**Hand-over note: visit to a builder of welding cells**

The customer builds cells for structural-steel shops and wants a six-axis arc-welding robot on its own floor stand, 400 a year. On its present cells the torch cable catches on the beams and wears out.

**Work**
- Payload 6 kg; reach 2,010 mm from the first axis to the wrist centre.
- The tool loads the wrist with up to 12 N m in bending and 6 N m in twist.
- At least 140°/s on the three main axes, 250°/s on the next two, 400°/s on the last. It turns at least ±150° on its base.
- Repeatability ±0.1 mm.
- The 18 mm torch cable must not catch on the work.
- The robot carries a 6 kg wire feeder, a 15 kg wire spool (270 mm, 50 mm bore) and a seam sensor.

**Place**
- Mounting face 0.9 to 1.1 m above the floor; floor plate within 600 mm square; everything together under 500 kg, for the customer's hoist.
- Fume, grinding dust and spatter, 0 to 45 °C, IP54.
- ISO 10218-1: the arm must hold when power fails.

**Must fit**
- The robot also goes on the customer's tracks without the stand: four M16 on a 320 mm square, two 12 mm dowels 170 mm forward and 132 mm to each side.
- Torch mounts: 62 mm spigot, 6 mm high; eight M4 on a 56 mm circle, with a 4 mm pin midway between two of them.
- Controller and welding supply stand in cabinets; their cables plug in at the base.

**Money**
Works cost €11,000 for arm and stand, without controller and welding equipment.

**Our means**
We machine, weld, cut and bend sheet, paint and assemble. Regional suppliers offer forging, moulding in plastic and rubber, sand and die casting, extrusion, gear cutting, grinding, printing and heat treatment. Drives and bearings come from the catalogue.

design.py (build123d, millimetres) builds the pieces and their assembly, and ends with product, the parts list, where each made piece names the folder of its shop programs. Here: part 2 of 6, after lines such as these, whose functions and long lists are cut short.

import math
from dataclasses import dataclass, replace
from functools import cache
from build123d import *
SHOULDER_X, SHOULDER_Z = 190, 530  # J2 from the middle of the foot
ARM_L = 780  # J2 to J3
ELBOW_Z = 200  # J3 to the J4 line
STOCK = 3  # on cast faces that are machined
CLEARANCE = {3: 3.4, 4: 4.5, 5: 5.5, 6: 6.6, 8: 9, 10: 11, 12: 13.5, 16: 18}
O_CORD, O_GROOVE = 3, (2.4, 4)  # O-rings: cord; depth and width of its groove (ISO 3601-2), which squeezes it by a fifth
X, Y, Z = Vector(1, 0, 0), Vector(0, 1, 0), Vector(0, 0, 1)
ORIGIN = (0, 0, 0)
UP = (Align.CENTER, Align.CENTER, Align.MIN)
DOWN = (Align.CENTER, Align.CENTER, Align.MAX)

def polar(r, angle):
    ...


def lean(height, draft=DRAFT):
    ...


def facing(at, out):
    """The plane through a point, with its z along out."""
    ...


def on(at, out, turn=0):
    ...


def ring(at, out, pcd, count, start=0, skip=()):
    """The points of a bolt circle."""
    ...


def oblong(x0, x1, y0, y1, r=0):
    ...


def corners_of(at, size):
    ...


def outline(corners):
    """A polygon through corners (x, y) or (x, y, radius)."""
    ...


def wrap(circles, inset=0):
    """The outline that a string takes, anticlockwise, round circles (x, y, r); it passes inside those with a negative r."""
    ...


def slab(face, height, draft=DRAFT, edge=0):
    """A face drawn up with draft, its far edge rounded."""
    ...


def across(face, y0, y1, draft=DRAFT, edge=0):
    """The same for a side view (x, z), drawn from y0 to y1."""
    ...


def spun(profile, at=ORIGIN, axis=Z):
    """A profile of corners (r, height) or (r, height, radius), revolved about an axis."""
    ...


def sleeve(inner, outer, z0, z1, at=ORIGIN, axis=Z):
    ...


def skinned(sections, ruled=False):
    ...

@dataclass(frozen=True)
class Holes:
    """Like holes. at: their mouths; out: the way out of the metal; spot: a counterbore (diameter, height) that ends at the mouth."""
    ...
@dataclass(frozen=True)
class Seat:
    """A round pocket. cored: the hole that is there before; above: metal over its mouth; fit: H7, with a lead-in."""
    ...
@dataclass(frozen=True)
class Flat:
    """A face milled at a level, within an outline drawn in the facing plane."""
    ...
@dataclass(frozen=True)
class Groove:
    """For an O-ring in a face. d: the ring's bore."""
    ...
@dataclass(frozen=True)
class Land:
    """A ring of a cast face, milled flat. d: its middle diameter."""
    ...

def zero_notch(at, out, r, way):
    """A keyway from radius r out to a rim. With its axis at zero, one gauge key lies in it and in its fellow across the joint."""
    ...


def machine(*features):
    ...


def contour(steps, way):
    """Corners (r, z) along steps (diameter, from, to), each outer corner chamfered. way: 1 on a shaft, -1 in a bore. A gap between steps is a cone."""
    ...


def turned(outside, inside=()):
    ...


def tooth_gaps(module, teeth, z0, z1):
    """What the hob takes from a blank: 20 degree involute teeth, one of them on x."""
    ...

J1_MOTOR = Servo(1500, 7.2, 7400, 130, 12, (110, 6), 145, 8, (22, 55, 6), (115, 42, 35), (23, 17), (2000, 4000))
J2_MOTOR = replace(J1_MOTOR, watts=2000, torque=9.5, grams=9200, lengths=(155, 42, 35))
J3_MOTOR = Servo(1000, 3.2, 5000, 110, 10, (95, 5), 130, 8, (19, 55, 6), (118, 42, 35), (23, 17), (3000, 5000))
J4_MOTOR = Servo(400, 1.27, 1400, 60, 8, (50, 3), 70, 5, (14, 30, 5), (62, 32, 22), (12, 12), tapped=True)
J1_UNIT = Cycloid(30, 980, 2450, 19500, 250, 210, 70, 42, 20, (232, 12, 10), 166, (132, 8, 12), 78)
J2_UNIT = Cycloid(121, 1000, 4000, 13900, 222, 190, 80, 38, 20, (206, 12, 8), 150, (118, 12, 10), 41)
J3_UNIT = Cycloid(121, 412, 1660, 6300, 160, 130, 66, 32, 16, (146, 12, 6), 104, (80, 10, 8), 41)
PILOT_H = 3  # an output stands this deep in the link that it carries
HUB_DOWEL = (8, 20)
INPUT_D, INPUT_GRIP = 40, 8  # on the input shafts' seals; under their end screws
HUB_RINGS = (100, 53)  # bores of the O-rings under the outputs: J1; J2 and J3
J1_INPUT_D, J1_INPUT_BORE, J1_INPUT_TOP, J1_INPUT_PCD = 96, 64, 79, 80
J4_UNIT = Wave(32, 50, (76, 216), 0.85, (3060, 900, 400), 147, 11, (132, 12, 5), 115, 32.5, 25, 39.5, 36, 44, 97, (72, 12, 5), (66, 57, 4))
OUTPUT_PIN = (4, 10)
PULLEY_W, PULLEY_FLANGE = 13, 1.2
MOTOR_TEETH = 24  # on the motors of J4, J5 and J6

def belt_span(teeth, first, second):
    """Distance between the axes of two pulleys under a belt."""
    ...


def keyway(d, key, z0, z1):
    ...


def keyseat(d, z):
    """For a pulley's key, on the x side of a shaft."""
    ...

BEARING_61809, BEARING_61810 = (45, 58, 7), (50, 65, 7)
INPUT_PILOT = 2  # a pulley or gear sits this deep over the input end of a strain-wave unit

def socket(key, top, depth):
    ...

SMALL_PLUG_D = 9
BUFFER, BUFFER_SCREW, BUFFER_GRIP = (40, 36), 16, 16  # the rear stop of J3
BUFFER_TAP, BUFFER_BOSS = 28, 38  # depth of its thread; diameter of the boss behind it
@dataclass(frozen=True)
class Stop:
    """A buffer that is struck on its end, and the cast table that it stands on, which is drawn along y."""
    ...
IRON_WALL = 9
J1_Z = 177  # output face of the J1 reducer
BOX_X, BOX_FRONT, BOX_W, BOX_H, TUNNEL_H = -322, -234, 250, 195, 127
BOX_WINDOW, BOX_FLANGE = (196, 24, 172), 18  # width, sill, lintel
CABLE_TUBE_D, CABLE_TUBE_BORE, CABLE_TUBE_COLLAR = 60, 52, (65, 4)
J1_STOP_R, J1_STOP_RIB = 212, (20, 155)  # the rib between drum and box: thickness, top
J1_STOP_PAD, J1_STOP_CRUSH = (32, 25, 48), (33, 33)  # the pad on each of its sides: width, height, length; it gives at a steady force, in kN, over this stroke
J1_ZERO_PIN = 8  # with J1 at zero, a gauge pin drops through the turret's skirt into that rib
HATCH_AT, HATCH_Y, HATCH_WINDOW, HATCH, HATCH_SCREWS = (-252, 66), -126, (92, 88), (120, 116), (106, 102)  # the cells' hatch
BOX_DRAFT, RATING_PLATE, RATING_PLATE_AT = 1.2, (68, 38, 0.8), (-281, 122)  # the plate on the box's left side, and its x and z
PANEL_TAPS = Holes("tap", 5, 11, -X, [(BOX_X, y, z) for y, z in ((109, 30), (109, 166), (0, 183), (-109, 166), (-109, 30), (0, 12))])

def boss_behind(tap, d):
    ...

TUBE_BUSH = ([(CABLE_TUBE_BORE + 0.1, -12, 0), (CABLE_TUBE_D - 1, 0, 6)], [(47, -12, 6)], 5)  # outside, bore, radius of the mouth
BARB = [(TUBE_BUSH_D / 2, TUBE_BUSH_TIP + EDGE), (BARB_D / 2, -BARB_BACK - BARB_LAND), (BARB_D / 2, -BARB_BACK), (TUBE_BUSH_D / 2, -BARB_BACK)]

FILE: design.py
def bell_mouthed(outside, inside, mouth):
    """A bush whose upper mouth is rounded, so that cables slide over it."""
    *bore, (r, _), (_, top) = contour(inside, -1)
    return spun([*contour(outside, 1), (r, top, mouth), *bore[::-1]])


def make_tube_bush():
    """It is pressed in until its barb springs into the tube's groove, which keeps it when the cold slackens its fit."""
    with BuildPart() as part:
        add([bell_mouthed(*TUBE_BUSH), spun(BARB)])
    return part.part


def make_stop_pad():
    """The turret's lug crushes it against the base's rib, so that neither breaks; it is renewed after a crash. Its cells are not drawn"""
    with BuildPart() as part:
        Box(*J1_STOP_PAD, align=UP)
    return part.part


def make_rating_plate():
    with BuildPart() as part:
        with BuildSketch():
            RectangleRounded(*RATING_PLATE[:2], 3)
        extrude(amount=RATING_PLATE[2])
    return part.part


# The connector panel is drawn as seen from behind: x is the base's y, y is down.
GASKET_SHEET, GASKET_T, PANEL_T = 1.5, 1.2, 2  # a gasket as cut, and as its screws squeeze it
FOAM_SHEET = 2  # the sheet covers lie on closed-cell CR foam, which is squeezed to the same thickness; their screws go in with thread lock
PANEL = on((BOX_X - GASKET_T, 0, 0), -X)
PANEL_OUTLINE = oblong(4 - BOX_W / 2, BOX_W / 2 - 4, 4 - BOX_H, -4, 6)
PANEL_SCREWS = [(y, -z) for _, y, z in PANEL_TAPS.at]
HEAVY_AT, HEAVY_SPANS, HEAVY_ROWS = [(22, -118), (45, -52)], (130, 83), 32  # bulkhead housings and their screws: size 24B for the motors, 10B for the signals
WELD_SOCKET_AT, WELD_SOCKET_D, GAS_AT, GAS_D = (-56, -50), 30, (-18, -50), 14
BOARD, BOARD_HOLES, BOARD_T, STANDOFF_L = (84, 80), (76, 72), 1.6, 8
STANDOFF_D, STANDOFF_THREAD, BOARD_PLUG_X = 4.2, 5.5, -34
CELLS, HOLDER_PEGS, PEG_D = [(-21, 14), (-21, -14)], [(2.75, 6), (49.25, -6)], 2.65  # AA holders, from their plus pins
HEAVY_HOLES = [p for at, span in zip(HEAVY_AT, HEAVY_SPANS) for p in corners_of(at, (span, HEAVY_ROWS))]
STANDOFFS, HATCH_HOLES = corners_of((0, 0), BOARD_HOLES), corners_of((0, 0), HATCH_SCREWS)


def make_panel():
    with BuildPart() as part:
        with BuildSketch():
            add(outline(PANEL_OUTLINE))
            with Locations(*PANEL_SCREWS):
                Circle(CLEARANCE[5] / 2, mode=Mode.SUBTRACT)
            for at, span in zip(HEAVY_AT, HEAVY_SPANS):
                with Locations(at):
                    RectangleRounded(span - 17, HEAVY_ROWS + 3, 2, mode=Mode.SUBTRACT)
            with Locations(*HEAVY_HOLES):
                Circle(CLEARANCE[4] / 2, mode=Mode.SUBTRACT)
            with Locations(WELD_SOCKET_AT):
                Circle(WELD_SOCKET_D / 2 + 0.25, mode=Mode.SUBTRACT)
            with Locations(GAS_AT):
                Circle(GAS_D / 2 + 0.25, mode=Mode.SUBTRACT)
        extrude(amount=PANEL_T)
    return part.part


def gasket(outer, inner, holes, m, dowels=(), sheet=GASKET_SHEET):
    with BuildPart() as part:
        with BuildSketch():
            add(outer)
            add(inner, mode=Mode.SUBTRACT)
            with Locations(*holes):
                Circle(CLEARANCE[m] / 2, mode=Mode.SUBTRACT)
            for at in dowels:
                with Locations(at):
                    Circle(CLEARANCE[6] / 2, mode=Mode.SUBTRACT)
        extrude(amount=sheet)
    return part.part


def make_panel_gasket():
    wide, sill, lintel = BOX_WINDOW
    return gasket(outline(PANEL_OUTLINE), outline(oblong(-wide / 2, wide / 2, -lintel, -sill, 14)), PANEL_SCREWS, 5, sheet=FOAM_SHEET)


def make_battery_cover():
    with BuildPart() as part:
        with BuildSketch():
            RectangleRounded(*HATCH, 7)
            with Locations(*HATCH_HOLES):
                Circle(CLEARANCE[4] / 2, mode=Mode.SUBTRACT)
            with Locations(*STANDOFFS):
                Circle(STANDOFF_D / 2, mode=Mode.SUBTRACT)
        extrude(amount=PANEL_T)
    return part.part


def make_battery_gasket():
    return gasket(RectangleRounded(*HATCH, 7), RectangleRounded(*HATCH_WINDOW, 6), HATCH_HOLES, 4, sheet=FOAM_SHEET)


def make_standoff():
    """Blind, so that it closes its hole in the cover."""
    return spun([(0, 0), (STANDOFF_D / 2, 0), (STANDOFF_D / 2, STANDOFF_L), (3 / 2, STANDOFF_L), (3 / 2, STANDOFF_L - STANDOFF_THREAD), (0, STANDOFF_L - STANDOFF_THREAD)])


def make_battery_board():
    with BuildPart() as part:
        with BuildSketch():
            Rectangle(*BOARD)
            with GridLocations(*BOARD_HOLES, 2, 2):
                Circle(3.2 / 2, mode=Mode.SUBTRACT)
            with Locations(*CELLS), Locations(*HOLDER_PEGS):
                Circle(PEG_D / 2, mode=Mode.SUBTRACT)
        extrude(amount=BOARD_T)
    return part.part


HEAVY_W, HEAVY_FLANGE, HEAVY_H, HOOD_H = 43, 5, 28, 55


def make_heavy_socket(span):
    with BuildPart() as part:
        extrude(outline(oblong(-span / 2 - 5, span / 2 + 5, -HEAVY_W / 2, HEAVY_W / 2, 4)), amount=HEAVY_FLANGE)
        extrude(outline(oblong(5 - span / 2, span / 2 - 5, -HEAVY_W / 2 + 1, HEAVY_W / 2 - 1, 5)), amount=HEAVY_H)
        Box(span - 21, HEAVY_ROWS - 1, 14, align=DOWN)  # insert
        with Locations((0, 0, HEAVY_H)):
            Box(span - 27, 27, 12, align=DOWN, mode=Mode.SUBTRACT)
        with Locations(*corners_of((0, 0), (span, HEAVY_ROWS))):
            Hole(CLEARANCE[4] / 2)
    return part.part


def make_heavy_hood(span):
    with BuildPart() as part:
        add(Pos(0, 0, HEAVY_H) * slab(outline(oblong(5 - span / 2, span / 2 - 5, -HEAVY_W / 2, HEAVY_W / 2, 5)), HOOD_H, 4, 6))
        with Locations((0, 0, HEAVY_H)):
            Box(span - 27, 27, 11, align=DOWN)  # insert
        add(spun([(0, 0), (16, 0), (16, 14), (13, 24, 3), (0, 24)], (0, 0, HEAVY_H + HOOD_H - 1)))  # gland
        with Locations((0, HEAVY_W / 2 + 1, HEAVY_H + 4), (0, -HEAVY_W / 2 - 1, HEAVY_H + 4)):
            Box(span - 23, 3, 22)  # locking levers
    return part.part


def make_weld_socket():
    """With its angled plug, which hangs along y."""
    with BuildPart() as part:
        add(spun([(0, -26), (8, -26), (8, -16), (WELD_SOCKET_D / 2, -16), (WELD_SOCKET_D / 2, 0), (20, 0), (20, 8), (16, 8), (16, 42, 6), (0, 42)]))
        add(spun([(0, 0), (14, 0), (14, 30), (10, 48), (0, 48)], (0, 0, 25), Y))
    return part.part


def make_panel_nut(d):
    with BuildPart() as part:
        add(socket(d + 7, 0, 6))
        Hole(d / 2)
    return part.part


def make_gas_fitting():
    with BuildPart() as part:
        add(spun([(2.5, -22), (GAS_D / 2, -22), (GAS_D / 2, 0), (10, 0), (10, 6), (7.5, 6), (7.5, 26), (2.5, 26)]))
    return part.part


def make_earth_lug():
    """For an M10 screw; the barrel lies along x."""
    with BuildPart() as part:
        extrude(wrap([(0, 0, 9), (20, 0, 6)]), amount=2)
        add(sleeve(0, 11, 16, 34, (0, 0, 5.6), X))
        Hole(10.5 / 2)
    return part.part


# ================================================================== turret
SKIRT_R, SKIRT_Z, DRUM_R, DRUM_Z, ROOF_Z = 228, (158, 206), 201, 290, 300
J1_SEAT_Z = J1_Z + J1_UNIT.seat
CAN_R, CAN_ROOF, CAN_SEAL_Z = 132, 289, 283  # the reducer's housing inside the drum
J1_MODULE, J1_TEETH = 2, (22, 90)
J1_MOTOR_ANGLE, J1_MOTOR_Z = 63.5, 403
J1_MOTOR_AT = (*polar(J1_MODULE * sum(J1_TEETH) / 2, J1_MOTOR_ANGLE), J1_MOTOR_Z)
TOWER, TOWER_Z, TOWER_ROOF = (-98, 132, -52, 172), (230, 410), 385  # x and y extent; foot and top
TOWER_FLOOR = (286, 298)  # its underside and its top
BARREL_R, BARREL_NEAR, BARREL_FAR = 130, 15, -94
HUB_Y = -100  # output faces of the J2 and J3 reducers
J2_SEAT_Y = HUB_Y + J2_UNIT.seat
J1_SEAL, TUBE_SEAL, INPUT_SEAL = (50, 72, 8), (CABLE_TUBE_D, 80, 8), (INPUT_D, 62, 7)
HARNESS_PORT, HARNESS_PORT_D, LEAD_PORT_D = (-8, 352), 60, 52
TURRET_LEADS = [(-14, 2, 10), (12, 2, 10), (-3, -12, 7), (-1, 14, 7)]  # in the lead port: J1 and J2 power, J1 and J2 encoder
# The neck that carries the shoulder: height, x from and to, y from and to, fullness.
NECK = [(205, 0, 206, -150, 150, 2.2), (250, 16, 236, -134, 132, 2.3), (300, 34, 260, -114, 100, 2.5), (350, 50, 282, -100, 62, 2.8), (400, 62, 300, -92, 27, 3.2), (440, 72, 304, -88, 14, 3.2), (480, 80, 300, -86, 13, 3.2)]
J2_LUG, J2_LUG_Y, HOIST_AT = [(190, 222), (292, 222, 14), (306, 292, 14), (240, 335)], (-100, -72), (276, 252)
J2_STOP = Stop((63, 63), (12, 16), (211, -140, 276), 40, (80, 26), (J2_LUG_Y[1] - 2, -175))  # behind the lug; the lower arm lands on it at 140 degrees forward
J2_STOP_WEB = [(100, 202), (164, 202, 4), (212, 254), (187, 280)]  # from its table down to the skirt
TURRET_CLIPS = [(70, -150, 318)]
J1_LUG, J1_LUG_Z = [(197, 13.4), (227, 24.9)], 130  # x and half width of its inner and outer end: it meets the pads flat, at 159 degrees
J1_BEARING_Z, TUNNEL_R = 294, 34  # the shoulder under the pinion's bearing, and the way down to it
REAR_BUFFER_AT, REAR_BUFFER, REAR_BUFFER_STUD = (-62, -140, 403), (63, 63), (12, 16)  # the lower arm lands on it at 83 degrees back
BARREL_DISH, BARREL_PAD = (118, 7), 72  # the dish round the J2 motor: radius, depth; half the side of the pad that stands in it
DATUM_D = INPUT_D + 12  # bored with a reducer's seat; the motor's side is set true to it


def shoulder(y):
    return SHOULDER_X, y, SHOULDER_Z


J1_CASE_TAPS = Holes("tap", J1_UNIT.case[2], 18, -Z, ring((0, 0, J1_SEAT_Z), Z, *J1_UNIT.case[:2]))
J1_MOTOR_TAPS = Holes("tap", 8, J1_MOTOR_Z - TOWER_ROOF, Z, ring(J1_MOTOR_AT, Z, J1_MOTOR.pcd, 4, 45), True)
J2_CASE_TAPS = Holes("tap", 8, 18, -Y, ring(shoulder(J2_SEAT_Y), Y, *J2_UNIT.case[:2]))
J2_MOTOR_TAPS = Holes("tap", 8, 15, Y, ring(shoulder(BARREL_NEAR), Y, J2_MOTOR.pcd, 4, 45))
J2_BOSS_Y, J2_FLOOR_Y = BARREL_NEAR + STOCK, -8
PLUG_SPOT = (16, 1.5)  # spot face under a grease plug
J2_PORT_Y = J2_BOSS_Y - BARREL_DISH[1] - PLUG_SPOT[1]
J2_GREASE_TAPS = Holes("tap", 10, J2_PORT_Y - J2_FLOOR_Y + 3, Y, ring(shoulder(J2_PORT_Y), Y, J2_UNIT.body - 8, 2, -26), True, PLUG_SPOT)
SPOOL_TAPS = Holes("tap", 8, 12, Y, [(x, TOWER[3], z) for x in (-24, 18) for z in (336, 372)], True)
HOIST_TAP = Holes("tap", 16, J2_LUG_Y[1] - J2_LUG_Y[0], Y, [(HOIST_AT[0], J2_LUG_Y[1], HOIST_AT[1])], True)  # for a hoist's swivel ring; a screw blanks it
TURRET_CLIP_TAPS = Holes("tap", 6, 12, Z, TURRET_CLIPS)
# J1's grease leaves just under the pinion's seal, so that every filling flushes the bearing and reaches the lip.
# Before the plugs go in, 120 cm3 are drawn back through the hose, which leaves the warm grease room to swell
J1_GREASE_TAP = Holes("tap", 10, 10, Y, [(J1_MOTOR_AT[0], TOWER[3], 380)])
J1_GREASE_WAY = J1_GREASE_TAP.mates("drill", J1_GREASE_TAP.drill, TOWER[3] - J1_MOTOR_AT[1] - TUNNEL_R + 1, through=True)
MOTOR_PAD = oblong(*(side * (J1_MOTOR.frame / 2 + 2) for side in (-1, 1, -1, 1)), 11)
TURRET_CUTS = {
    "J1 seat": Seat(J1_UNIT.od + 22, STOCK, -Z, (0, 0, J1_SEAT_Z - STOCK), J1_UNIT.body - 6),
    "J1 bore": Seat(J1_UNIT.body, 30, -Z, (0, 0, J1_SEAT_Z), J1_UNIT.body - 6, fit=True),
    "tube seal": Seat(TUBE_SEAL[1], TUBE_SEAL[2] + 1, -Z, (0, 0, CAN_SEAL_Z), CABLE_TUBE_D + 6, fit=True),
    "J1 datum": Seat(CABLE_TUBE_D + 10, 8, -Z, (0, 0, CAN_SEAL_Z + TUBE_SEAL[2] + 1), CABLE_TUBE_D + 6),
    "J1 case threads": J1_CASE_TAPS,
    "J1 zero hole": Holes("ream", J1_ZERO_PIN, SKIRT_Z[1] - SKIRT_Z[0] + 6, -Z, [(-J1_STOP_R, 0, SKIRT_Z[0])], True),
    "J1 motor face": Flat(Z, J1_MOTOR_AT, MOTOR_PAD, TOWER_Z[1] - J1_MOTOR_Z),
    "J1 motor pilot": Seat(J1_MOTOR.pilot[0], J1_MOTOR.pilot[1] + 1, Z, J1_MOTOR_AT, 2 * TUNNEL_R, fit=True),
    "J1 motor seal": Seat(J1_SEAL[1], J1_SEAL[2] + 2, Z, (*J1_MOTOR_AT[:2], J1_MOTOR_Z - J1_MOTOR.pilot[1] - 1), 2 * TUNNEL_R, fit=True),
    "pinion bearing": Seat(BEARING_61810[1], 11, Z, (*J1_MOTOR_AT[:2], J1_BEARING_Z + 11), BEARING_61810[1] - 6),
    "J1 motor threads": J1_MOTOR_TAPS,
    "clip seat": Flat(Z, TURRET_CLIPS[0], oblong(-25, 25, -25, 16, 6)),
    "clip thread": TURRET_CLIP_TAPS,
    "rear buffer seat": Flat(Z, REAR_BUFFER_AT, oblong(-42, 42, -42, 34, 7), 2 * STOCK),
    "rear buffer thread": Holes("tap", REAR_BUFFER_STUD[0], REAR_BUFFER_STUD[1] + 3, Z, [REAR_BUFFER_AT]),
    "J2 seat": Seat(J2_UNIT.od + 4, STOCK, -Y, shoulder(J2_SEAT_Y - STOCK), J2_UNIT.body - 6),
    "J2 bore": Seat(J2_UNIT.body, 16, -Y, shoulder(J2_SEAT_Y), J2_UNIT.body - 6, fit=True),
    "J2 case threads": J2_CASE_TAPS,
    "J2 datum": Seat(DATUM_D, 8, -Y, shoulder(J2_FLOOR_Y), INPUT_D + 8),
    "J2 zero notch": zero_notch(shoulder(BARREL_FAR), -Y, BARREL_R - 20, -X),
    "J2 motor face": Flat(Y, shoulder(BARREL_NEAR), MOTOR_PAD),
    "J2 motor pilot": Seat(J2_MOTOR.pilot[0], J2_MOTOR.pilot[1] + 1, Y, shoulder(BARREL_NEAR), INPUT_D + 8, fit=True),
    "J2 motor seal": Seat(INPUT_SEAL[1], INPUT_SEAL[2] + 2, Y, shoulder(BARREL_NEAR - J2_MOTOR.pilot[1] - 1), INPUT_D + 8, fit=True),
    "J2 motor threads": J2_MOTOR_TAPS,
    "J2 grease ports": J2_GREASE_TAPS,
    "hoist thread": HOIST_TAP,
    "J2 buffer thread": J2_STOP.tap,
    "spool pad": Flat(Y, (0, TOWER[3], 0), oblong(-70, 112, -425, -308, 11)),
    "spool threads": SPOOL_TAPS,
    "J1 grease way": J1_GREASE_WAY,
    "J1 grease port": J1_GREASE_TAP,
}


def neck_section(z, x0, x1, y0, y1, fullness):
    """A level section of the neck: widest at the parting, y = 0, and leaning in from there."""
    middle, half, halves = (x0 + x1) / 2, (x1 - x0) / 2, []
    for deep in (y1, y0):
        spots = [(math.copysign(abs(c) ** (2 / fullness), c), abs(s) ** (2 / fullness)) for c, s in (polar(1, a) for a in (12, 30, 55, 90, 125, 150, 168))]
        through = [Vector(middle + (half - lean(abs(deep)) * v) * u, deep * v, z) for u, v in [(1, 0), *spots, (-1, 0)]]
        halves.append(Edge.make_spline(through, [Vector(-2 * lean(abs(deep)), way * deep, 0) * 0.35 for way in (1, -1)], parameters=list(range(9)), scale=False))
    return Face(Wire(halves))


def tower_plan(inset=0):
    x0, x1, y0, y1 = TOWER[0] + inset, TOWER[1] - inset, TOWER[2] + inset, TOWER[3] + STOCK - 1.6 * inset
    return outline([(x0 + lean(-y0), y0, 30 - inset), (x1 - lean(-y0), y0, 30 - inset), (x1, 0), (x1 - lean(y1), y1, 52 - inset), (x0 + lean(y1), y1, 62 - inset), (x0, 0)])


@cache
def turret_skin():
    (low, high), near = SKIRT_Z, J2_BOSS_Y
    roof = [(y, TOWER_Z[1] - lean(abs(y))) for y in (200, 0, -200)]
    with BuildPart() as part:
        add(spun([(0, low), (SKIRT_R, low, 3), (SKIRT_R, high, 9), (DRUM_R + 1, high + 6, 8), (DRUM_R, DRUM_Z, 10), (0, ROOF_Z + 6)]))
        with BuildPart():
            extrude(Pos(0, 0, TOWER_Z[0]) * tower_plan(), amount=TOWER_Z[1] - TOWER_Z[0] + 1)
            extrude(facing((-150, 0, 0), X) * outline([(-200, 200), (200, 200), *roof]), amount=300, mode=Mode.INTERSECT)
        add(skinned([neck_section(*row) for row in NECK]))
        add(spun([(0, BARREL_FAR), (BARREL_R - lean(BARREL_FAR * -1), BARREL_FAR, 4), (BARREL_R, 0), (BARREL_R - lean(near), near, 6), (0, near)], shoulder(0), Y))
        add(across(outline(J2_LUG), J2_LUG_Y[1], J2_LUG_Y[0], edge=4))
        add([J2_STOP.cast(), across(outline(J2_STOP_WEB), J2_STOP.reach[0] - 1, J2_STOP.reach[1] + 3)])
        with BuildPart(mode=Mode.SUBTRACT):
            r, floor = BARREL_DISH[0], near - BARREL_DISH[1]
            add(spun([(0, floor), (r - 4, floor, 4), (r + 2, near + 12), (0, near + 12)], shoulder(0), Y))
            add(across(Pos(SHOULDER_X, SHOULDER_Z) * outline(oblong(-BARREL_PAD, BARREL_PAD, -BARREL_PAD, BARREL_PAD, 16)), floor, near + 13, 3), mode=Mode.SUBTRACT)
        extrude(Pos(0, 0, J1_LUG_Z) * outline([(x, side * y, 3) for side in (-1, 1) for x, y in J1_LUG[::-side]]), amount=low + 6 - J1_LUG_Z)
        x, y, z = REAR_BUFFER_AT
        for section in (oblong(x - 35, x + 35, z - 22, z + 2 * STOCK, 6), oblong(x - 10, x + 10, DRUM_Z - 12, z - 10)):  # the buffer's table, and the web under it
            add(across(outline(section), -20, y - 34))
        for at in TURRET_CLIPS:
            add(across(outline(oblong(at[0] - 14, at[0] + 14, DRUM_Z - 10, at[2] + 3, 4)), -45, at[1] - 14, edge=3))
    return part.part


@cache
def turret_room():
    """The dry inside. Under the skirt and in the neck it is open to the air; the tower, into which the cable tube leads, is walled off from both."""
    (low, high), w = SKIRT_Z, IRON_WALL
    with BuildPart() as part:
        add(spun([(0, low), (SKIRT_R - w, low), (SKIRT_R - w, high - w + 1, 4), (DRUM_R - w, high - 2, 10), (DRUM_R - w, DRUM_Z - w, 5), (0, ROOF_Z + 6 - w)]))
        add(skinned([neck_section(min(z + 2, 394), x0 + w + 1, x1 - w - 1, y0 + w + 1, y1 - w - 4, n) for z, x0, x1, y0, y1, n in NECK[:5]]))
        add(spun([(0, J1_SEAT_Z - STOCK), (CAN_R, J1_SEAT_Z - STOCK), (CAN_R, 246), (CAN_R - 14, 258), (CAN_R - 14, TOWER_FLOOR[1] - 1, 8), (0, TOWER_FLOOR[1] - 1)]), mode=Mode.SUBTRACT)
        extrude(Pos(0, 0, TOWER_FLOOR[0]) * tower_plan(), amount=TOWER_Z[1] - TOWER_FLOOR[0], mode=Mode.SUBTRACT)
        extrude(Pos(0, 0, TOWER_FLOOR[1]) * tower_plan(w), amount=TOWER_ROOF - TOWER_FLOOR[1])
        x, y, z = J1_GREASE_TAP.at[0]
        add(across(outline(oblong(x - 11, x + 11, z - 11, TOWER_ROOF + 8, 7)), y, J1_MOTOR_AT[1], 0), mode=Mode.SUBTRACT)  # round the grease way
        add(spun([(0, 238), (TUNNEL_R + w, 238, 8), (TUNNEL_R + w, TOWER_ROOF - 16), (52, TOWER_ROOF + 2), (0, TOWER_ROOF + 2)], (*J1_MOTOR_AT[:2], 0)), mode=Mode.SUBTRACT)  # pinion tunnel
        with PolarLocations(0, 6, 0):  # ribs
            add(across(outline([(CAN_R - 16, 232), (DRUM_R - 4, 222), (DRUM_R - 4, DRUM_Z - 3), (CAN_R - 16, DRUM_Z)]), -4, 4, 0), mode=Mode.SUBTRACT)
        for x0, x1, y in ((J1_LUG[0][0], SKIRT_R, 34), (-SKIRT_R, 10 - J1_STOP_R, 10)):  # root of the stop lug; boss of the zero hole
            extrude(Pos(0, 0, low) * outline(oblong(x0, x1, -y, y, 6)), amount=high - low, mode=Mode.SUBTRACT)
        add(Pos(0, 0, TOWER_ROOF - 2) * Cylinder(LEAD_PORT_D / 2, 40, align=UP, mode=Mode.PRIVATE))
        add(sleeve(0, HARNESS_PORT_D, -12, 4, (HARNESS_PORT[0], TOWER[2], HARNESS_PORT[1]), -Y))
    return part.part


@cache
def turret_gear_room():
    r, ledge, z = J1_UNIT.body / 2, BEARING_61810[1] / 2 - 3, J1_BEARING_Z
    with BuildPart() as part:
        add(spun([(0, J1_SEAT_Z - STOCK), (r - 3, J1_SEAT_Z - STOCK), (r - 3, J1_SEAT_Z + 26), (r + 3, J1_SEAT_Z + 30), (r + 3, CAN_ROOF, 4), (TUBE_SEAL[1] / 2 + 12, CAN_ROOF), (TUBE_SEAL[1] / 2 + 7, CAN_SEAL_Z), (CABLE_TUBE_D / 2 + 3, CAN_SEAL_Z), (CABLE_TUBE_D / 2 + 3, ROOF_Z + 4), (0, ROOF_Z + 4)]))
        add(spun([(0, 247), (32, 247, 3), (32, z - 9), (ledge, z - 6), (ledge, z + 4), (TUNNEL_R, z + 11), (TUNNEL_R, TOWER_Z[1] + 4), (0, TOWER_Z[1] + 4)], (*J1_MOTOR_AT[:2], 0)))
    return part.part


def reducer_room(u, flange, seat, far, floor, near):
    """The cored room of a solid reducer, about y: flange, body and the input shaft's hole."""
    r = u.body / 2
    return [(0, far), (flange, far), (flange, seat - STOCK), (r - 3, seat - STOCK), (r - 3, seat + 12), (r + 2, seat + 16), (r + 2, floor, 5), (INPUT_D / 2 + 4, floor), (INPUT_D / 2 + 4, near), (0, near)]


@cache
def j2_room():
    return spun(reducer_room(J2_UNIT, J2_UNIT.od / 2 + 4, J2_SEAT_Y, BARREL_FAR - 1, J2_FLOOR_Y, J2_BOSS_Y + 1), shoulder(0), Y)


def make_turret():
    with BuildPart() as part:
        add(turret_skin())
        for room in (turret_room(), turret_gear_room(), j2_room()):
            add(room, mode=Mode.SUBTRACT)
        machine(*TURRET_CUTS.values())
    return part.part


# The pinion is drawn from its motor's flange, the centre gear from the reducer's input face
# The pinion's long journal carries the seal's lip and, just over the teeth, a ball bearing that takes the tooth force off the motor's shaft.
J1_PINION_FACE, J1_JOURNAL_END = (128, 152), J1_MOTOR_Z - J1_BEARING_Z + 1
J1_WELL_D, J1_WELL_LEAD = 29, (2, 25)  # the bore that leads to the end screw; length and angle of its lead-in for the O-ring
J1_WELL_MOUTH = [(J1_WELL_D / 2 + lean(*J1_WELL_LEAD), J1_PINION_FACE[1]), (J1_WELL_D / 2, J1_PINION_FACE[1] - J1_WELL_LEAD[0])]
J1_PINION = ([(BEARING_61810[0] + 0.01, 8, J1_JOURNAL_END), (38, J1_JOURNAL_END + 8, J1_PINION_FACE[0]), (J1_MODULE * (J1_TEETH[0] + 2), *J1_PINION_FACE)], [(J1_MOTOR.shaft[0] + 0.02, 8, 56), (J1_WELL_D, 56, J1_PINION_FACE[1])])
J1_GEAR_FACE, J1_GEAR_WEB = (-PILOT_H, 17), 10
J1_GEAR = ([(J1_MODULE * (J1_TEETH[1] + 2), *J1_GEAR_FACE)], [(J1_INPUT_D, -PILOT_H, 0), (J1_INPUT_BORE, 0, J1_GEAR_WEB), (150, J1_GEAR_WEB, J1_GEAR_FACE[1])])
J1_GEAR_HOLES = Holes("drill", CLEARANCE[6], J1_GEAR_WEB, Z, ring((0, 0, J1_GEAR_WEB), Z, J1_INPUT_PCD, 6), True)
# The end washer plugs the well with an O-ring, which keeps the grease out of the keyway and so from the motor
END_WASHER, END_RING = (CLEARANCE[6], J1_WELL_D - 0.15, 8), 24  # bore, diameter, thickness; bore of its O-ring
END_GROOVE = (J1_WELL_D - 2 * O_GROOVE[0], (END_WASHER[2] - O_GROOVE[1]) / 2, (END_WASHER[2] + O_GROOVE[1]) / 2)  # diameter, from, to


def make_j1_pinion():
    with BuildPart() as part:
        add(turned(*J1_PINION))
        add(spun([*J1_WELL_MOUTH, *((0, z) for _, z in J1_WELL_MOUTH[::-1])]), mode=Mode.SUBTRACT)
        add(tooth_gaps(J1_MODULE, J1_TEETH[0], *J1_PINION_FACE), mode=Mode.SUBTRACT)
        keyway(*J1_MOTOR.shaft[::2], *J1_PINION[1][0][1:])
    return part.part


def make_j1_gear():
    with BuildPart() as part:
        add(turned(*J1_GEAR))
        add(tooth_gaps(J1_MODULE, J1_TEETH[1], *J1_GEAR_FACE), mode=Mode.SUBTRACT)
        machine(J1_GEAR_HOLES)
    return part.part


def make_end_washer():
    bore, d, thick = END_WASHER
    with BuildPart() as part:
        add(turned([(d, 0, thick)]))
        add(sleeve(END_GROOVE[0], J1_WELL_D, *END_GROOVE[1:]), mode=Mode.SUBTRACT)
        Hole(bore / 2)
    return part.part


# ================================================================== lower arm
ALU_WALL = 7
ARM_PARTING, ARM_NEAR = -145, -103
# Height, x from and to, y of the inner and of the outer face. The inner face has a crease where the two lofts meet.
ARM_ROWS = [(20, -112, 112, ARM_NEAR, -176), (100, -94, 96, ARM_NEAR, -194), (180, -84, 82, ARM_NEAR, -206), (260, -83, 78, ARM_NEAR, -211), (340, -82, 77, ARM_NEAR, -212), (420, -81, 76, ARM_NEAR, -212), (500, -80, 74, ARM_NEAR, -210), (575, -80, 72, ARM_NEAR, -206)]
ARM_HEAD_ROWS = [ARM_ROWS[-1], (640, -79, 69, -102.5, -198), (705, -75, 66, -102, -186), (770, -68, 64, -101.5, -172)]
ARM_EDGES = (12, 26)  # radii of the inner and the outer edges
ARM_HUBS = ((0, 131, 110, -172), (ARM_L, 88, 70, -166))  # height, radius, radius of the bolt recess, outer face
HUB_GRIP, GREASE_ROOM = 20, 7
ARM_ROOM = (128, 690)
CORE_PLUG_D, CORE_PLUGS = 24, [(-8, 302), (-8, 472)]
ARM_WINDOW_D, ARM_WINDOW_Y = 60, -213  # the core stands in these, opposite the small plugs; they are plugged too
ARM_STOP_Z, ARM_BOSSES = 292, [(77, 548), (73, 640)]
ARM_SCREW_BOSSES = [(78, 397), (78, 423)]  # for a user's cable clamp; their screws stay in them
ARM_STOP_WALLS = [(65, 165, 262), (53, 652, 700)]  # the front wall is thickened where the buffers of J2 and J3 meet it: x of its inside, from, to
ARM_REAR_PAD = (-90, 205, 280)  # its face; from and to
ARM_CLIPS = [(36, -218, z) for z in (175, 390, 540)]  # the harness climbs the outer face in these
ARM_REST_Y = ARM_CLIPS[0][1] - STOCK  # as cast, the bosses of clips and windows are level: the arm rests on them on the mill
WASHER_RING = (24, 5)  # width and thickness of the steel rings that spread the hub screws' force over the casting


def hub_cuts(axis, u, z, r):
    return {
        f"{axis} face": Seat(u.out + 30, STOCK, Y, (0, HUB_Y + PILOT_H + STOCK, z), above=1),
        f"{axis} pilot": Seat(u.out, PILOT_H, Y, (0, HUB_Y + PILOT_H, z), fit=True),
        f"{axis} O-ring groove": Groove(HUB_RINGS[1], Y, (0, HUB_Y, z)),
        f"{axis} dowel": Holes("ream", HUB_DOWEL[0], HUB_DOWEL[1] / 2, Y, [facing((0, HUB_Y, z), Y).from_local_coords(u.dowel)]),
        f"{axis} bolts": Holes("drill", CLEARANCE[u.hub[2]], HUB_GRIP, -Y, ring((0, HUB_Y - HUB_GRIP, z), Y, *u.hub[:2]), True),
        f"{axis} ring seat": Land(u.hub[0], WASHER_RING[0] + 2, -Y, (0, HUB_Y - HUB_GRIP, z)),
        f"{axis} zero notch": zero_notch((0, HUB_Y - 0.5, z), Y, r - 14, -X),
    }


ARM_FRONT_TAPS = Holes("tap", 6, 15, X, [(x, ARM_PARTING, z) for x, z in ARM_BOSSES + ARM_SCREW_BOSSES], True)
ARM_CLIP_TAPS = Holes("tap", 6, 12, -Y, ARM_CLIPS)
ARM_GREASE_TAPS = Holes("tap", 10, HUB_GRIP + STOCK - PLUG_SPOT[1] - GREASE_ROOM, -Y, [(0, HUB_Y - HUB_GRIP - STOCK + PLUG_SPOT[1], z) for z in (0, ARM_L)], True, PLUG_SPOT)

ARM_CUTS = {
    "grease ports": ARM_GREASE_TAPS,
    **hub_cuts("J2", J2_UNIT, *ARM_HUBS[0][:2]),
    **hub_cuts("J3", J3_UNIT, *ARM_HUBS[1][:2]),
    **{f"core hole {k + 1}": Seat(CORE_PLUG_D, ALU_WALL + 1, Y, (x, ARM_NEAR, z), CORE_PLUG_D - 4) for k, (x, z) in enumerate(CORE_PLUGS)},
    **{f"window face {k + 1}": Seat(ARM_WINDOW_D + 18, ARM_WINDOW_Y - ARM_REST_Y, -Y, (x, ARM_REST_Y, z), ARM_WINDOW_D - 6) for k, (x, z) in enumerate(CORE_PLUGS)},
    **{f"window {k + 1}": Seat(ARM_WINDOW_D, ALU_WALL + 5, -Y, (x, ARM_WINDOW_Y, z), ARM_WINDOW_D - 6) for k, (x, z) in enumerate(CORE_PLUGS)},
    **{f"clip seat {k + 1}": Seat(28, STOCK, -Y, Vector(at) - Y * STOCK) for k, at in enumerate(ARM_CLIPS)},
    "clip threads": ARM_CLIP_TAPS,
    "front threads": ARM_FRONT_TAPS,
}


def arm_section(z, x0, x1, near, far, wall=0):
    x0, x1, near, far = x0 + wall, x1 - wall, near - wall, far + wall
    a, b, (ra, rb) = lean(near - ARM_PARTING, 2), lean(ARM_PARTING - far, 3), (r - wall for r in ARM_EDGES)
    return Pos(0, 0, z) * outline([(x1, ARM_PARTING), (x1 - a, near, ra), (x0 + a, near, ra), (x0, ARM_PARTING), (x0 + b, far, rb), (x1 - b, far, rb)])


def arm_body(wall=0):
    return [skinned([arm_section(*row, wall) for row in rows]) for rows in (ARM_ROWS, ARM_HEAD_ROWS)]


@cache
def arm_skin():
    boss, floor = HUB_Y + PILOT_H + STOCK, HUB_Y - HUB_GRIP - STOCK
    with BuildPart() as part:
        add(arm_body())
        for (z, r, recess, far), u in zip(ARM_HUBS, (J2_UNIT, J3_UNIT)):
            add(spun([(0, HUB_Y - GREASE_ROOM), (16, HUB_Y - GREASE_ROOM, 4), (19, boss), (u.out / 2 + 10, boss), (u.out / 2 + 11, HUB_Y - 0.5), (r - lean(45), HUB_Y - 0.5, 6), (r, ARM_PARTING), (r - 1.5, far, 12), (0, far)], (0, 0, z), Y))
            add(spun([(0, floor), (u.out / 2 + 2, floor, 4), (u.out / 2 + 9, floor + 7, 4), (recess - 2, floor + 7, 4), (recess + 2, -225), (0, -225)] if recess > u.out / 2 + 25 else [(0, floor), (recess - 2, floor, 5), (recess + 2, -225), (0, -225)], (0, 0, z), Y), mode=Mode.SUBTRACT)
        for y in (ARM_PARTING - 20, ARM_PARTING + 35):
            add(across(outline([(70, ARM_STOP_Z - 52), (92, ARM_STOP_Z - 30, 4), (92, ARM_STOP_Z + 18, 4), (70, ARM_STOP_Z + 24)]), ARM_PARTING, y, edge=3))  # stop pad
        x, z0, z1 = ARM_REAR_PAD
        for y in (ARM_PARTING - 30, ARM_PARTING + 33):
            add(across(outline([(x + 14, z0 - 16), (x + 14, z1 + 16), (x, z1, 5), (x, z0, 5)]), ARM_PARTING, y, edge=3))
        for x, _, z in ARM_FRONT_TAPS.at:
            add(spun([(0, -15), (12, -15), (11, 0, 2), (0, 0)], (x, ARM_PARTING, z), X))
        for at in ARM_CLIPS:
            add(spun([(0, -26), (13, -26), (10, STOCK, 2), (0, STOCK)], at, -Y))
        for x, z in CORE_PLUGS:
            add(spun([(0, -14), (ARM_WINDOW_D / 2 + 7, -14), (ARM_WINDOW_D / 2 + 3, 0), (0, 0)], (x, ARM_REST_Y, z), -Y))
    return part.part


@cache
def arm_room():
    with BuildPart() as part:
        add(arm_body(ALU_WALL))
        with Locations((0, ARM_PARTING, ARM_ROOM[0])):
            Box(300, 200, ARM_ROOM[1] - ARM_ROOM[0], align=UP, mode=Mode.INTERSECT)
        for x, z0, z1 in ARM_STOP_WALLS:
            add(across(outline([(x, z0), (x + 20, z0 - 40), (x + 20, z1 + 40), (x, z1)]), ARM_NEAR, ARM_REST_Y, 0), mode=Mode.SUBTRACT)
        for at in ARM_CLIPS:
            add(spun([(0, -22), (8, -22, 4), (11, 5), (0, 5)], at, -Y), mode=Mode.SUBTRACT)
        for x, _, z in ARM_FRONT_TAPS.at:
            add(spun([(0, -15), (10, -15), (12, -3), (0, -3)], (x, ARM_PARTING, z), X), mode=Mode.SUBTRACT)
        for x, z in CORE_PLUGS:
            add(sleeve(0, CORE_PLUG_D - 4, -12, 2, (x, ARM_NEAR, z), Y))
            add(sleeve(0, ARM_WINDOW_D - 6, -24, 2, (x, ARM_REST_Y, z), -Y))
    return part.part


def make_lower_arm():
    with BuildPart() as part:
        add(arm_skin())
        add(arm_room(), mode=Mode.SUBTRACT)
        machine(*ARM_CUTS.values())
    return part.part


def washer_ring(u):
    (pcd, count, m), (wide, thick) = u.hub, WASHER_RING
    with BuildPart() as part:
        with BuildSketch():
            Circle((pcd + wide) / 2)
            Circle((pcd - wide) / 2, mode=Mode.SUBTRACT)
            with PolarLocations(pcd / 2, count):
                Circle(CLEARANCE[m] / 2, mode=Mode.SUBTRACT)
        extrude(amount=thick)
    return part.part


def make_j2_washer_ring():
    return washer_ring(J2_UNIT)


def make_j3_washer_ring():
    return washer_ring(J3_UNIT)


# ================================================================== elbow housing
J3_DRUM_R, ELBOW_NEAR, ELBOW_FAR = 90, 20, -94
J3_SEAT_Y = HUB_Y + J3_UNIT.seat
GEAR_CASE_X, GEAR_FLOOR_X, J4_MOTOR_X, NOSE_X, J4_SEAT_X = 14, 40, 50, 256, 237
ELBOW_BACK = GEAR_CASE_X + STOCK
J4_NOTCH_R = 84
ELBOW_BARREL = [(93, ELBOW_BACK, 3), (103, 62, 150), (107, 150, 600), (101, NOSE_X + STOCK, 5)]  # radius, x, blend
ELBOW_NECK = [(0, 0, 84), (228, 150, 24), (214, 212, 38), (56, 212, 37), (3, 102, -16)]
J4_BELT, J4_BELT_X, J4_MOTOR_ANGLE = (80, MOTOR_TEETH, 50), 27, -45  # teeth: belt, motor pulley, driven pulley
J4_TENSION = 3  # the motor slides this far in its holes, to tension the belt
J4_MOTOR_YZ = (polar(belt_span(*J4_BELT), J4_MOTOR_ANGLE)[0], ELBOW_Z + polar(belt_span(*J4_BELT), J4_MOTOR_ANGLE)[1])
GEAR_CASE = [(*J4_MOTOR_YZ, 59), (0, ELBOW_Z, 89), (8, 100, -11)]  # in y and z
GEAR_RIM = 14
MOTOR_RECESS = ((38, 56, 199, 40, 163), (140, 53, 205, 30, 188))  # at its floor and at its mouth: y, x from and to, z from and to
ELBOW_LUG, ELBOW_LUG_Y = [(212, 280), (254, 280), (254, 297), (302, 297, 4), (302, 327, 6), (240, 331, 12)], (-42, 22)
ELBOW_WINDOW_AT, ELBOW_WINDOW, ELBOW_LID, ELBOW_LID_SCREWS = (128, 168), (76, 56), (108, 88), (94, 74)
ELBOW_LID_Y = ELBOW_FAR + 1
LEAD_SLOT_AT, LEAD_SLOT = (125, 74), (76, 36)
ELBOW_LEADS = [(-25, 1, 10), (-12, 8, 7), (3, -7, 6), (26, -7, 6)]  # in the slot: J3 power and encoder, J4 power and encoder
J3_BUFFER_AT = polar(128, 64)
J3_STOP = Stop((50, 40), (10, 14), (119, -130, 93), -94, (60, 26), (ELBOW_FAR + 4, -158))  # the lower arm lands on it at 83 degrees
J3_STOP_WALL, J3_STOP_ROOT = 17, (50, 172, 30, 130)  # the wall under its table is this thick: x and z from and to
J3_FLOOR_Y = -4
# The harness reaches the housing on the end of that table, where the lower arm never comes
BRACKET_ANGLE, BRACKET, BRACKET_T, BRACKET_BEND, BRACKET_SCREWS = 48, (50, 30, 84), 5, 10, (26, 42)  # bracket: foot, width, height
BRACKET_AT = on((J3_STOP.at[0], J3_STOP.reach[1], J3_STOP.at[2]), -Y) * Pos(*polar(-J3_STOP.table[1] / 2, J3_STOP.angle)) * Rot(0, 0, BRACKET_ANGLE - 90) * Pos(-sum(BRACKET_SCREWS) / 2, 0)


def j4(x):
    return x, 0, ELBOW_Z


def j4_motor(x):
    return x, *J4_MOTOR_YZ


def gear_case(x, inset=0):
    return facing((x, 0, 0), X) * wrap(GEAR_CASE, inset)


def on_gear_rim(*angles):
    """Points in the middle of the rim, at angles about the motor and about the J4 line."""
    return [(y + polar(r - GEAR_RIM / 2, a)[0], z + polar(r - GEAR_RIM / 2, a)[1]) for (y, z, r), about in zip(GEAR_CASE, angles) for a in about]


SMALL_DOWEL = (6, 16)
GEAR_COVER_SCREWS, GEAR_COVER_DOWELS = on_gear_rim((20, -45, -120), (30, 85, 140, 190, 240)), on_gear_rim((-10,), (165,))
GEAR_CASE_DOWELS = Holes("ream", SMALL_DOWEL[0], SMALL_DOWEL[1] / 2, -X, [(GEAR_CASE_X, y, z) for y, z in GEAR_COVER_DOWELS])
GEAR_COVER_TAPS = Holes("tap", 5, 12, -X, [(GEAR_CASE_X, y, z) for y, z in GEAR_COVER_SCREWS])
J3_CASE_TAPS = Holes("tap", 6, 16, -Y, ring((0, J3_SEAT_Y, 0), Y, *J3_UNIT.case[:2]))
J3_MOTOR_TAPS = Holes("tap", 8, 17, Y, ring((0, ELBOW_NEAR, 0), Y, J3_MOTOR.pcd, 4, 45))
J3_GREASE_TAP = Holes("tap", 10, 22, -Z, [(0, -24, 2 - J3_DRUM_R)], True, (18, 3))
J4_CASE_TAPS = Holes("tap", 5, 12, X, ring(j4(J4_SEAT_X), X, *J4_UNIT.case[:2]))
J4_MOTOR_GRIP = J4_MOTOR_X - GEAR_FLOOR_X
J4_MOTOR_HOLES = Holes("drill", J4_MOTOR.bolt + J4_TENSION, J4_MOTOR_GRIP, -X, ring(j4_motor(J4_MOTOR_X - J4_MOTOR_GRIP), X, J4_MOTOR.pcd, 4, 45), True)
ELBOW_LID_TAPS = Holes("tap", 4, ALU_WALL, -Y, [(x, ELBOW_LID_Y, z) for x, z in corners_of(ELBOW_WINDOW_AT, ELBOW_LID_SCREWS)], True)
J3_BUFFER_TAP = Holes("tap", BUFFER_SCREW, BUFFER_TAP, -Y, [(J3_BUFFER_AT[0], ELBOW_FAR, J3_BUFFER_AT[1])])
LUG_EYE = Holes("drill", 9, ELBOW_LUG_Y[1] - ELBOW_LUG_Y[0], Y, [(286, ELBOW_LUG_Y[1], 312)], True)  # for a hoist's shackle
BRACKET_TAPS = Holes("tap", 6, 14, -Y, [(BRACKET_AT * Pos(x, 0)).position for x in BRACKET_SCREWS])
LEAD_CLIP_TAP = Holes("tap", 6, 12, -Y, [(48, ELBOW_FAR, ELBOW_Z + 26)])
SENSOR_CLIP_TAP = Holes("tap", 6, 12, -Y, [(258, ELBOW_LUG_Y[0], 308)])
KEY_HOLE = Holes("drill", SMALL_PLUG_D, 20, -Y, [(J4_BELT_X, ELBOW_FAR, ELBOW_Z)], True)  # to the set screw of the J4 pulley
J3_PAD = J3_MOTOR.frame / 2 + 2
ELBOW_CUTS = {
    "J3 seat": Seat(J3_UNIT.od + 3, STOCK, -Y, (0, J3_SEAT_Y - STOCK, 0), J3_UNIT.body - 6, J3_SEAT_Y - ELBOW_FAR),
    "J3 bore": Seat(J3_UNIT.body, 16, -Y, (0, J3_SEAT_Y, 0), J3_UNIT.body - 6, fit=True),
    "J3 case threads": J3_CASE_TAPS,
    "J3 datum": Seat(DATUM_D, 10, -Y, (0, J3_FLOOR_Y, 0), INPUT_D + 8),
    "J3 zero notch": zero_notch((0, ELBOW_FAR, 0), -Y, J3_DRUM_R - 14, -X),
    "bracket threads": BRACKET_TAPS,
    "clip thread": LEAD_CLIP_TAP,
    "key hole": KEY_HOLE,
    "lid seat": Flat(-Y, (ELBOW_WINDOW_AT[0], ELBOW_LID_Y, ELBOW_WINDOW_AT[1]), oblong(-ELBOW_LID[0] / 2 - 1, ELBOW_LID[0] / 2 + 1, -ELBOW_LID[1] / 2 - 1, ELBOW_LID[1] / 2 + 1, 11), 1),
    "lid threads": ELBOW_LID_TAPS,
    "front buffer thread": J3_STOP.tap,
    "rear buffer thread": J3_BUFFER_TAP,
    "sensor clip thread": SENSOR_CLIP_TAP,
    "eye": LUG_EYE,
    "J3 motor face": Flat(Y, (0, ELBOW_NEAR, 0), oblong(-J3_PAD, J3_PAD, -J3_PAD, J3_PAD, 11)),
    "J3 motor pilot": Seat(J3_MOTOR.pilot[0], J3_MOTOR.pilot[1] + 1, Y, (0, ELBOW_NEAR, 0), INPUT_D + 8, fit=True),
    "J3 motor seal": Seat(INPUT_SEAL[1], INPUT_SEAL[2] + 2, Y, (0, ELBOW_NEAR - J3_MOTOR.pilot[1] - 1, 0), INPUT_D + 8, fit=True),
    "J3 motor threads": J3_MOTOR_TAPS,
    "J3 grease port": J3_GREASE_TAP,
    "J4 motor face": Flat(Y, (J4_MOTOR_X, MOTOR_RECESS[0][0] + 3, J4_MOTOR_YZ[1]), oblong(0, 22, -42, 42, 10.5), 95),
    "nose": Seat(190, STOCK, X, j4(NOSE_X + STOCK), J4_UNIT.od - 3),
    "J4 seat": Seat(J4_UNIT.od + 3, STOCK, X, j4(J4_SEAT_X + STOCK), J4_UNIT.body - 6, NOSE_X - J4_SEAT_X - STOCK),
    "J4 bore": Seat(J4_UNIT.body, J4_UNIT.depth + 1.5, X, j4(J4_SEAT_X), J4_UNIT.body - 6, fit=True),
    "J4 case threads": J4_CASE_TAPS,
    "J4 zero notch": zero_notch(j4(NOSE_X), X, J4_NOTCH_R, -Y),
    "gear case face": Flat(-X, (GEAR_CASE_X, 0, 0), [(-100, -300), (145, -300), (145, -55), (40, -55), (24, -93), (-100, -93)]),
    "J4 bearing": Seat(BEARING_61809[1], BEARING_61809[2] + 0.5, -X, j4(GEAR_FLOOR_X), BEARING_61809[1] - 5, fit=True),
    "J4 motor opening": Seat(J4_MOTOR.pilot[0] + J4_TENSION, J4_MOTOR_GRIP, -X, j4_motor(GEAR_FLOOR_X)),
    "J4 motor holes": J4_MOTOR_HOLES,
    "cover threads": GEAR_COVER_TAPS,
    "cover dowels": GEAR_CASE_DOWELS,
}


def motor_recess(wall=0):
    return skinned([Plane.XZ.offset(wall * (k == 0) - y) * outline(oblong(x0 - wall, x1 + wall, z0, z1 + wall, 12 + wall)) for k, (y, x0, x1, z0, z1) in enumerate(MOTOR_RECESS)], True)


def elbow_barrel(wall=0, span=(ELBOW_BACK, NOSE_X + STOCK)):
    with BuildPart() as part:
        add(spun([(0, ELBOW_BACK), *((r - wall, x, blend) for r, x, blend in ELBOW_BARREL), (0, NOSE_X + STOCK)], j4(0), X))
        with Locations((span[0], ELBOW_FAR + wall, ELBOW_Z)):
            Box(span[1] - span[0], 250, 250, align=(Align.MIN, Align.MIN, Align.CENTER), mode=Mode.INTERSECT)
    return part.part


@cache
def elbow_skin():
    near, (y, z, r) = ELBOW_NEAR + STOCK, GEAR_CASE[0]
    with BuildPart() as part:
        add(elbow_barrel())
        add([across(wrap(ELBOW_NECK), 0, ELBOW_FAR, edge=12), across(wrap(ELBOW_NECK), 0, near, edge=8)])
        add(spun([(0, ELBOW_FAR), (J3_DRUM_R - lean(-ELBOW_FAR), ELBOW_FAR, 2), (J3_DRUM_R, 0), (J3_DRUM_R - lean(near), near, 9), (0, near)], ORIGIN, Y))
        extrude(facing((ELBOW_BACK, 0, 0), X) * wrap([(0, ELBOW_Z, GEAR_CASE[1][2] + 1), (0, z - r - 1, 4), (y, z, r + 1)]), amount=45)  # lobe of the motor's pulley
        extrude(gear_case(GEAR_CASE_X - STOCK), amount=2 * STOCK + 1)  # the cover's land
        add([across(outline(ELBOW_LUG), 0, y, edge=3) for y in ELBOW_LUG_Y])
        add(J3_STOP.cast())
        add(motor_recess(), mode=Mode.SUBTRACT)
    return part.part


@cache
def elbow_room():
    """Belt case, barrel and neck: one core."""
    w, back, front = ALU_WALL, J4_MOTOR_X + 5, J4_SEAT_X - J4_UNIT.depth - 3
    cored, way = ELBOW_CUTS["J4 bearing"].cored / 2, J4_UNIT.end[0] / 2 + 6
    with BuildPart() as part:
        add(elbow_barrel(w + 1, (back, J4_SEAT_X - 16)))
        add([across(wrap(ELBOW_NECK, w + 1), 0, y, edge=4) for y in (ELBOW_FAR + w + 1, ELBOW_NEAR + STOCK - w - 1)])
        with Locations((back, 0, 0)):
            Box(J4_SEAT_X - 16 - back, 300, 700, align=(Align.MIN, Align.CENTER, Align.CENTER), mode=Mode.INTERSECT)
        add(sleeve(0, 2 * J3_DRUM_R - 10, -100, 30, ORIGIN, Y), mode=Mode.SUBTRACT)
        add(sleeve(0, J4_UNIT.od + 2, front, NOSE_X, j4(0), X), mode=Mode.SUBTRACT)
        add(motor_recess(w), mode=Mode.SUBTRACT)
        add(boss_behind(replace(J3_BUFFER_TAP, depth=BUFFER_TAP + 13), BUFFER_BOSS), mode=Mode.SUBTRACT)
        add(across(outline(oblong(*J3_STOP_ROOT, 16)), ELBOW_FAR + w, ELBOW_FAR + J3_STOP_WALL, 30), mode=Mode.SUBTRACT)
        add(spun([(0, GEAR_FLOOR_X - 2), (cored, GEAR_FLOOR_X - 2), (cored, back + 2), (way, back + 2), (way, front - 14), (J4_UNIT.body / 2 - 3, front + 4), (J4_UNIT.body / 2 - 3, J4_SEAT_X + STOCK), (J4_UNIT.od / 2 - 1.5, J4_SEAT_X + STOCK), (J4_UNIT.od / 2 - 1.5, NOSE_X + STOCK + 1), (0, NOSE_X + STOCK + 1)], j4(0), X))
        extrude(gear_case(GEAR_CASE_X - STOCK - 1, GEAR_RIM), amount=GEAR_FLOOR_X - GEAR_CASE_X + STOCK + 1)
        with BuildSketch(Plane.XZ.offset(-ELBOW_FAR + 1)):
            with Locations(ELBOW_WINDOW_AT):
                RectangleRounded(*ELBOW_WINDOW, 10)
        extrude(amount=-16)
        with BuildSketch(Plane.XZ.offset(-ELBOW_NEAR - STOCK - 1)):
            with Locations(LEAD_SLOT_AT):
                SlotOverall(*LEAD_SLOT)
        extrude(amount=16)
    return part.part


@cache
def j3_room():
    return spun(reducer_room(J3_UNIT, J3_UNIT.od / 2 - 2, J3_SEAT_Y, ELBOW_FAR - 1, J3_FLOOR_Y, ELBOW_NEAR + 5), ORIGIN, Y)


def make_elbow_housing():
    with BuildPart() as part:
        add(elbow_skin())
        for room in (elbow_room(), j3_room()):
            add(room, mode=Mode.SUBTRACT)
        machine(*ELBOW_CUTS.values())
    return part.part


# The J4 train is drawn along the forearm: z is the elbow's x
J4_INPUT_X, J4_OUT_X = J4_SEAT_X - J4_UNIT.bottom, J4_SEAT_X + J4_UNIT.top
J4_PULLEY_BORE, J4_SHAFT_BORE, J4_SHAFT_GRIP = 43, J4_UNIT.bore, 7  # the shaft is a tube, and so takes a small key
J4_PULLEY_SEAT = (J4_BELT_X - PULLEY_W / 2, J4_BELT_X + PULLEY_W / 2)
J4_SHOULDER_X, J4_COLLAR_X = GEAR_FLOOR_X + BEARING_61809[2], J4_INPUT_X - J4_SHAFT_GRIP
J4_SHAFT = (
    [(J4_PULLEY_BORE - 0.01, *J4_PULLEY_SEAT), (BEARING_61809[0] + 0.01, J4_PULLEY_SEAT[1], J4_SHOULDER_X), (47, J4_SHOULDER_X, J4_COLLAR_X), (J4_UNIT.end[0] + 4, J4_COLLAR_X, J4_INPUT_X + INPUT_PILOT)],
    [(J4_SHAFT_BORE, J4_PULLEY_SEAT[0], J4_INPUT_X), (J4_UNIT.end[0], J4_INPUT_X, J4_INPUT_X + INPUT_PILOT)],
)
J4_KEYSEAT = keyseat(J4_PULLEY_BORE, J4_BELT_X)
J4_SHAFT_HOLES = Holes("drill", CLEARANCE[4], J4_SHAFT_GRIP, -Z, ring((0, 0, J4_COLLAR_X), Z, J4_UNIT.end[1], 6), True)
GEAR_COVER_X, GEAR_COVER_T = GEAR_CASE_X - GASKET_T, 15
# The liner stands still. It is bonded in the cover, against the guide, and its far end lies in a bush of the J4 flange, short of a shoulder.
LINER_SEAT, LINER_JOURNAL = 10, 14
J4_LINER = (34, 1, GEAR_COVER_X - LINER_SEAT, J4_OUT_X + LINER_JOURNAL)  # diameter, wall, from, to
J4_BORE, LINER_BUSH_D, LINER_COLLAR = J4_LINER[0] - 2 * J4_LINER[1], 42, (50, 2)
LINER_BUSH_L = 21
# The guide is a bell mouth for the liner, with a blade that runs down it and keeps the wrist's leads from the torch cable.
J4_GUIDE_SEAT, J4_GUIDE_HEAD, J4_GUIDE_MOUTH, J4_BLADE, J4_BLADE_Y = 42, (48, 7), 7, (1.2, 30), -3.8  # head: diameter, height; radius of the mouth; blade: thickness, width
LINER_BUSH = ([(LINER_COLLAR[0], 0, LINER_COLLAR[1]), (LINER_BUSH_D + 0.1, LINER_COLLAR[1], LINER_BUSH_L)], [(J4_LINER[0] + 0.3, 0, LINER_JOURNAL + 1), (J4_BORE, LINER_JOURNAL + 1, LINER_BUSH_L)], 4)
J4_LANES = (-9.2, 6.2)  # y of those leads, and of the torch cable
J4_FLANGE_D, J4_FLANGE_T, J4_FLANGE_GRIP, TUBE_PILOTS = 184, 12, 8, (120, 126)
J4_FLANGE = (
    [(J4_FLANGE_D, -PILOT_H, J4_FLANGE_T), (TUBE_PILOTS[0] - 0.04, J4_FLANGE_T, J4_FLANGE_T + 4)],
    [(J4_UNIT.out, -PILOT_H, 0), (LINER_COLLAR[0] + 1, 0, LINER_COLLAR[1]), (LINER_BUSH_D, LINER_COLLAR[1], J4_FLANGE_GRIP), (90, J4_FLANGE_GRIP, J4_FLANGE_T + 4)],
)
J4_FLANGE_HOLES = Holes("drill", CLEARANCE[5], J4_FLANGE_GRIP, Z, ring((0, 0, J4_FLANGE_GRIP), Z, *J4_UNIT.hub[:2]), True)
J4_PIN_HOLE = Holes("ream", OUTPUT_PIN[0], OUTPUT_PIN[1] / 2, -Z, J4_UNIT.dowel(ORIGIN, Z))
TUBE_PCD = (166, 152)
TUBE_SCREW_HOLES = Holes("drill", CLEARANCE[6], J4_FLANGE_GRIP, -Z, ring((0, 0, J4_FLANGE_T - J4_FLANGE_GRIP), Z, TUBE_PCD[0], 12, 15), True, (11, J4_FLANGE_T + PILOT_H - J4_FLANGE_GRIP))
J4_FLANGE_DOWEL = Holes("ream", SMALL_DOWEL[0], SMALL_DOWEL[1] / 2, Z, ring((0, 0, J4_FLANGE_T), Z, TUBE_PCD[0], 1, 90))
J4_FLANGE_NOTCH = zero_notch((0, 0, -PILOT_H), -Z, J4_NOTCH_R, -X)


def drilled(blank, *holes):
    with BuildPart() as part:
        add(turned(*blank))
        machine(*holes)
    return part.part


def make_j4_shaft():
    return drilled(J4_SHAFT, J4_KEYSEAT, J4_SHAFT_HOLES)


def make_j4_flange():
    return drilled(J4_FLANGE, J4_FLANGE_HOLES, J4_PIN_HOLE, TUBE_SCREW_HOLES, J4_FLANGE_DOWEL, J4_FLANGE_NOTCH)


def make_liner_bush():
    return bell_mouthed(*LINER_BUSH)


def make_j4_liner():
    d, wall, z0, z1 = J4_LINER
    with BuildPart() as part:
        with BuildSketch(Plane.XY.offset(z0)):
            Circle(d / 2)
            Circle(d / 2 - wall, mode=Mode.SUBTRACT)
        extrude(amount=z1 - z0)
    return part.part


def make_j4_guide():
    """Drawn from the cover's outer face, with z to the rear."""
    (head, high), (thick, wide), spigot = J4_GUIDE_HEAD, J4_BLADE, GEAR_COVER_T - LINER_SEAT
    with BuildPart() as part:
        add(bell_mouthed([(J4_GUIDE_SEAT - 0.4, -spigot, 0), (head, 0, high)], [(J4_BORE - 0.4, -spigot, high)], J4_GUIDE_MOUTH))
        with BuildSketch(Plane.YZ.offset(J4_BLADE_Y)):
            add(outline(oblong(-wide / 2, wide / 2, J4_LINER[2] - J4_LINER[3] - spigot + 1, 0, 4)))
            Rectangle(J4_LINER[0], spigot, align=(Align.CENTER, Align.MAX))
        extrude(amount=thick / 2, both=True)
    return part.part


# The gear cover is drawn from its inner face: x and y are the elbow's y and z.
GEAR_COVER_GRIP, GEAR_COVER_EDGE = 9, 1
GEAR_COVER_HOLES = Holes("drill", CLEARANCE[5], GEAR_COVER_GRIP, -Z, [(y, z, -GEAR_COVER_GRIP) for y, z in GEAR_COVER_SCREWS], True, (10, GEAR_COVER_T - GEAR_COVER_GRIP))
FEEDER_TAB_SCREWS = [(-48, 155), (8, 132), (60, 120), (62, 155)]
GEAR_COVER_TAPS_OUT = Holes("tap", 6, 9, -Z, [(y, z, -GEAR_COVER_T) for y, z in FEEDER_TAB_SCREWS])
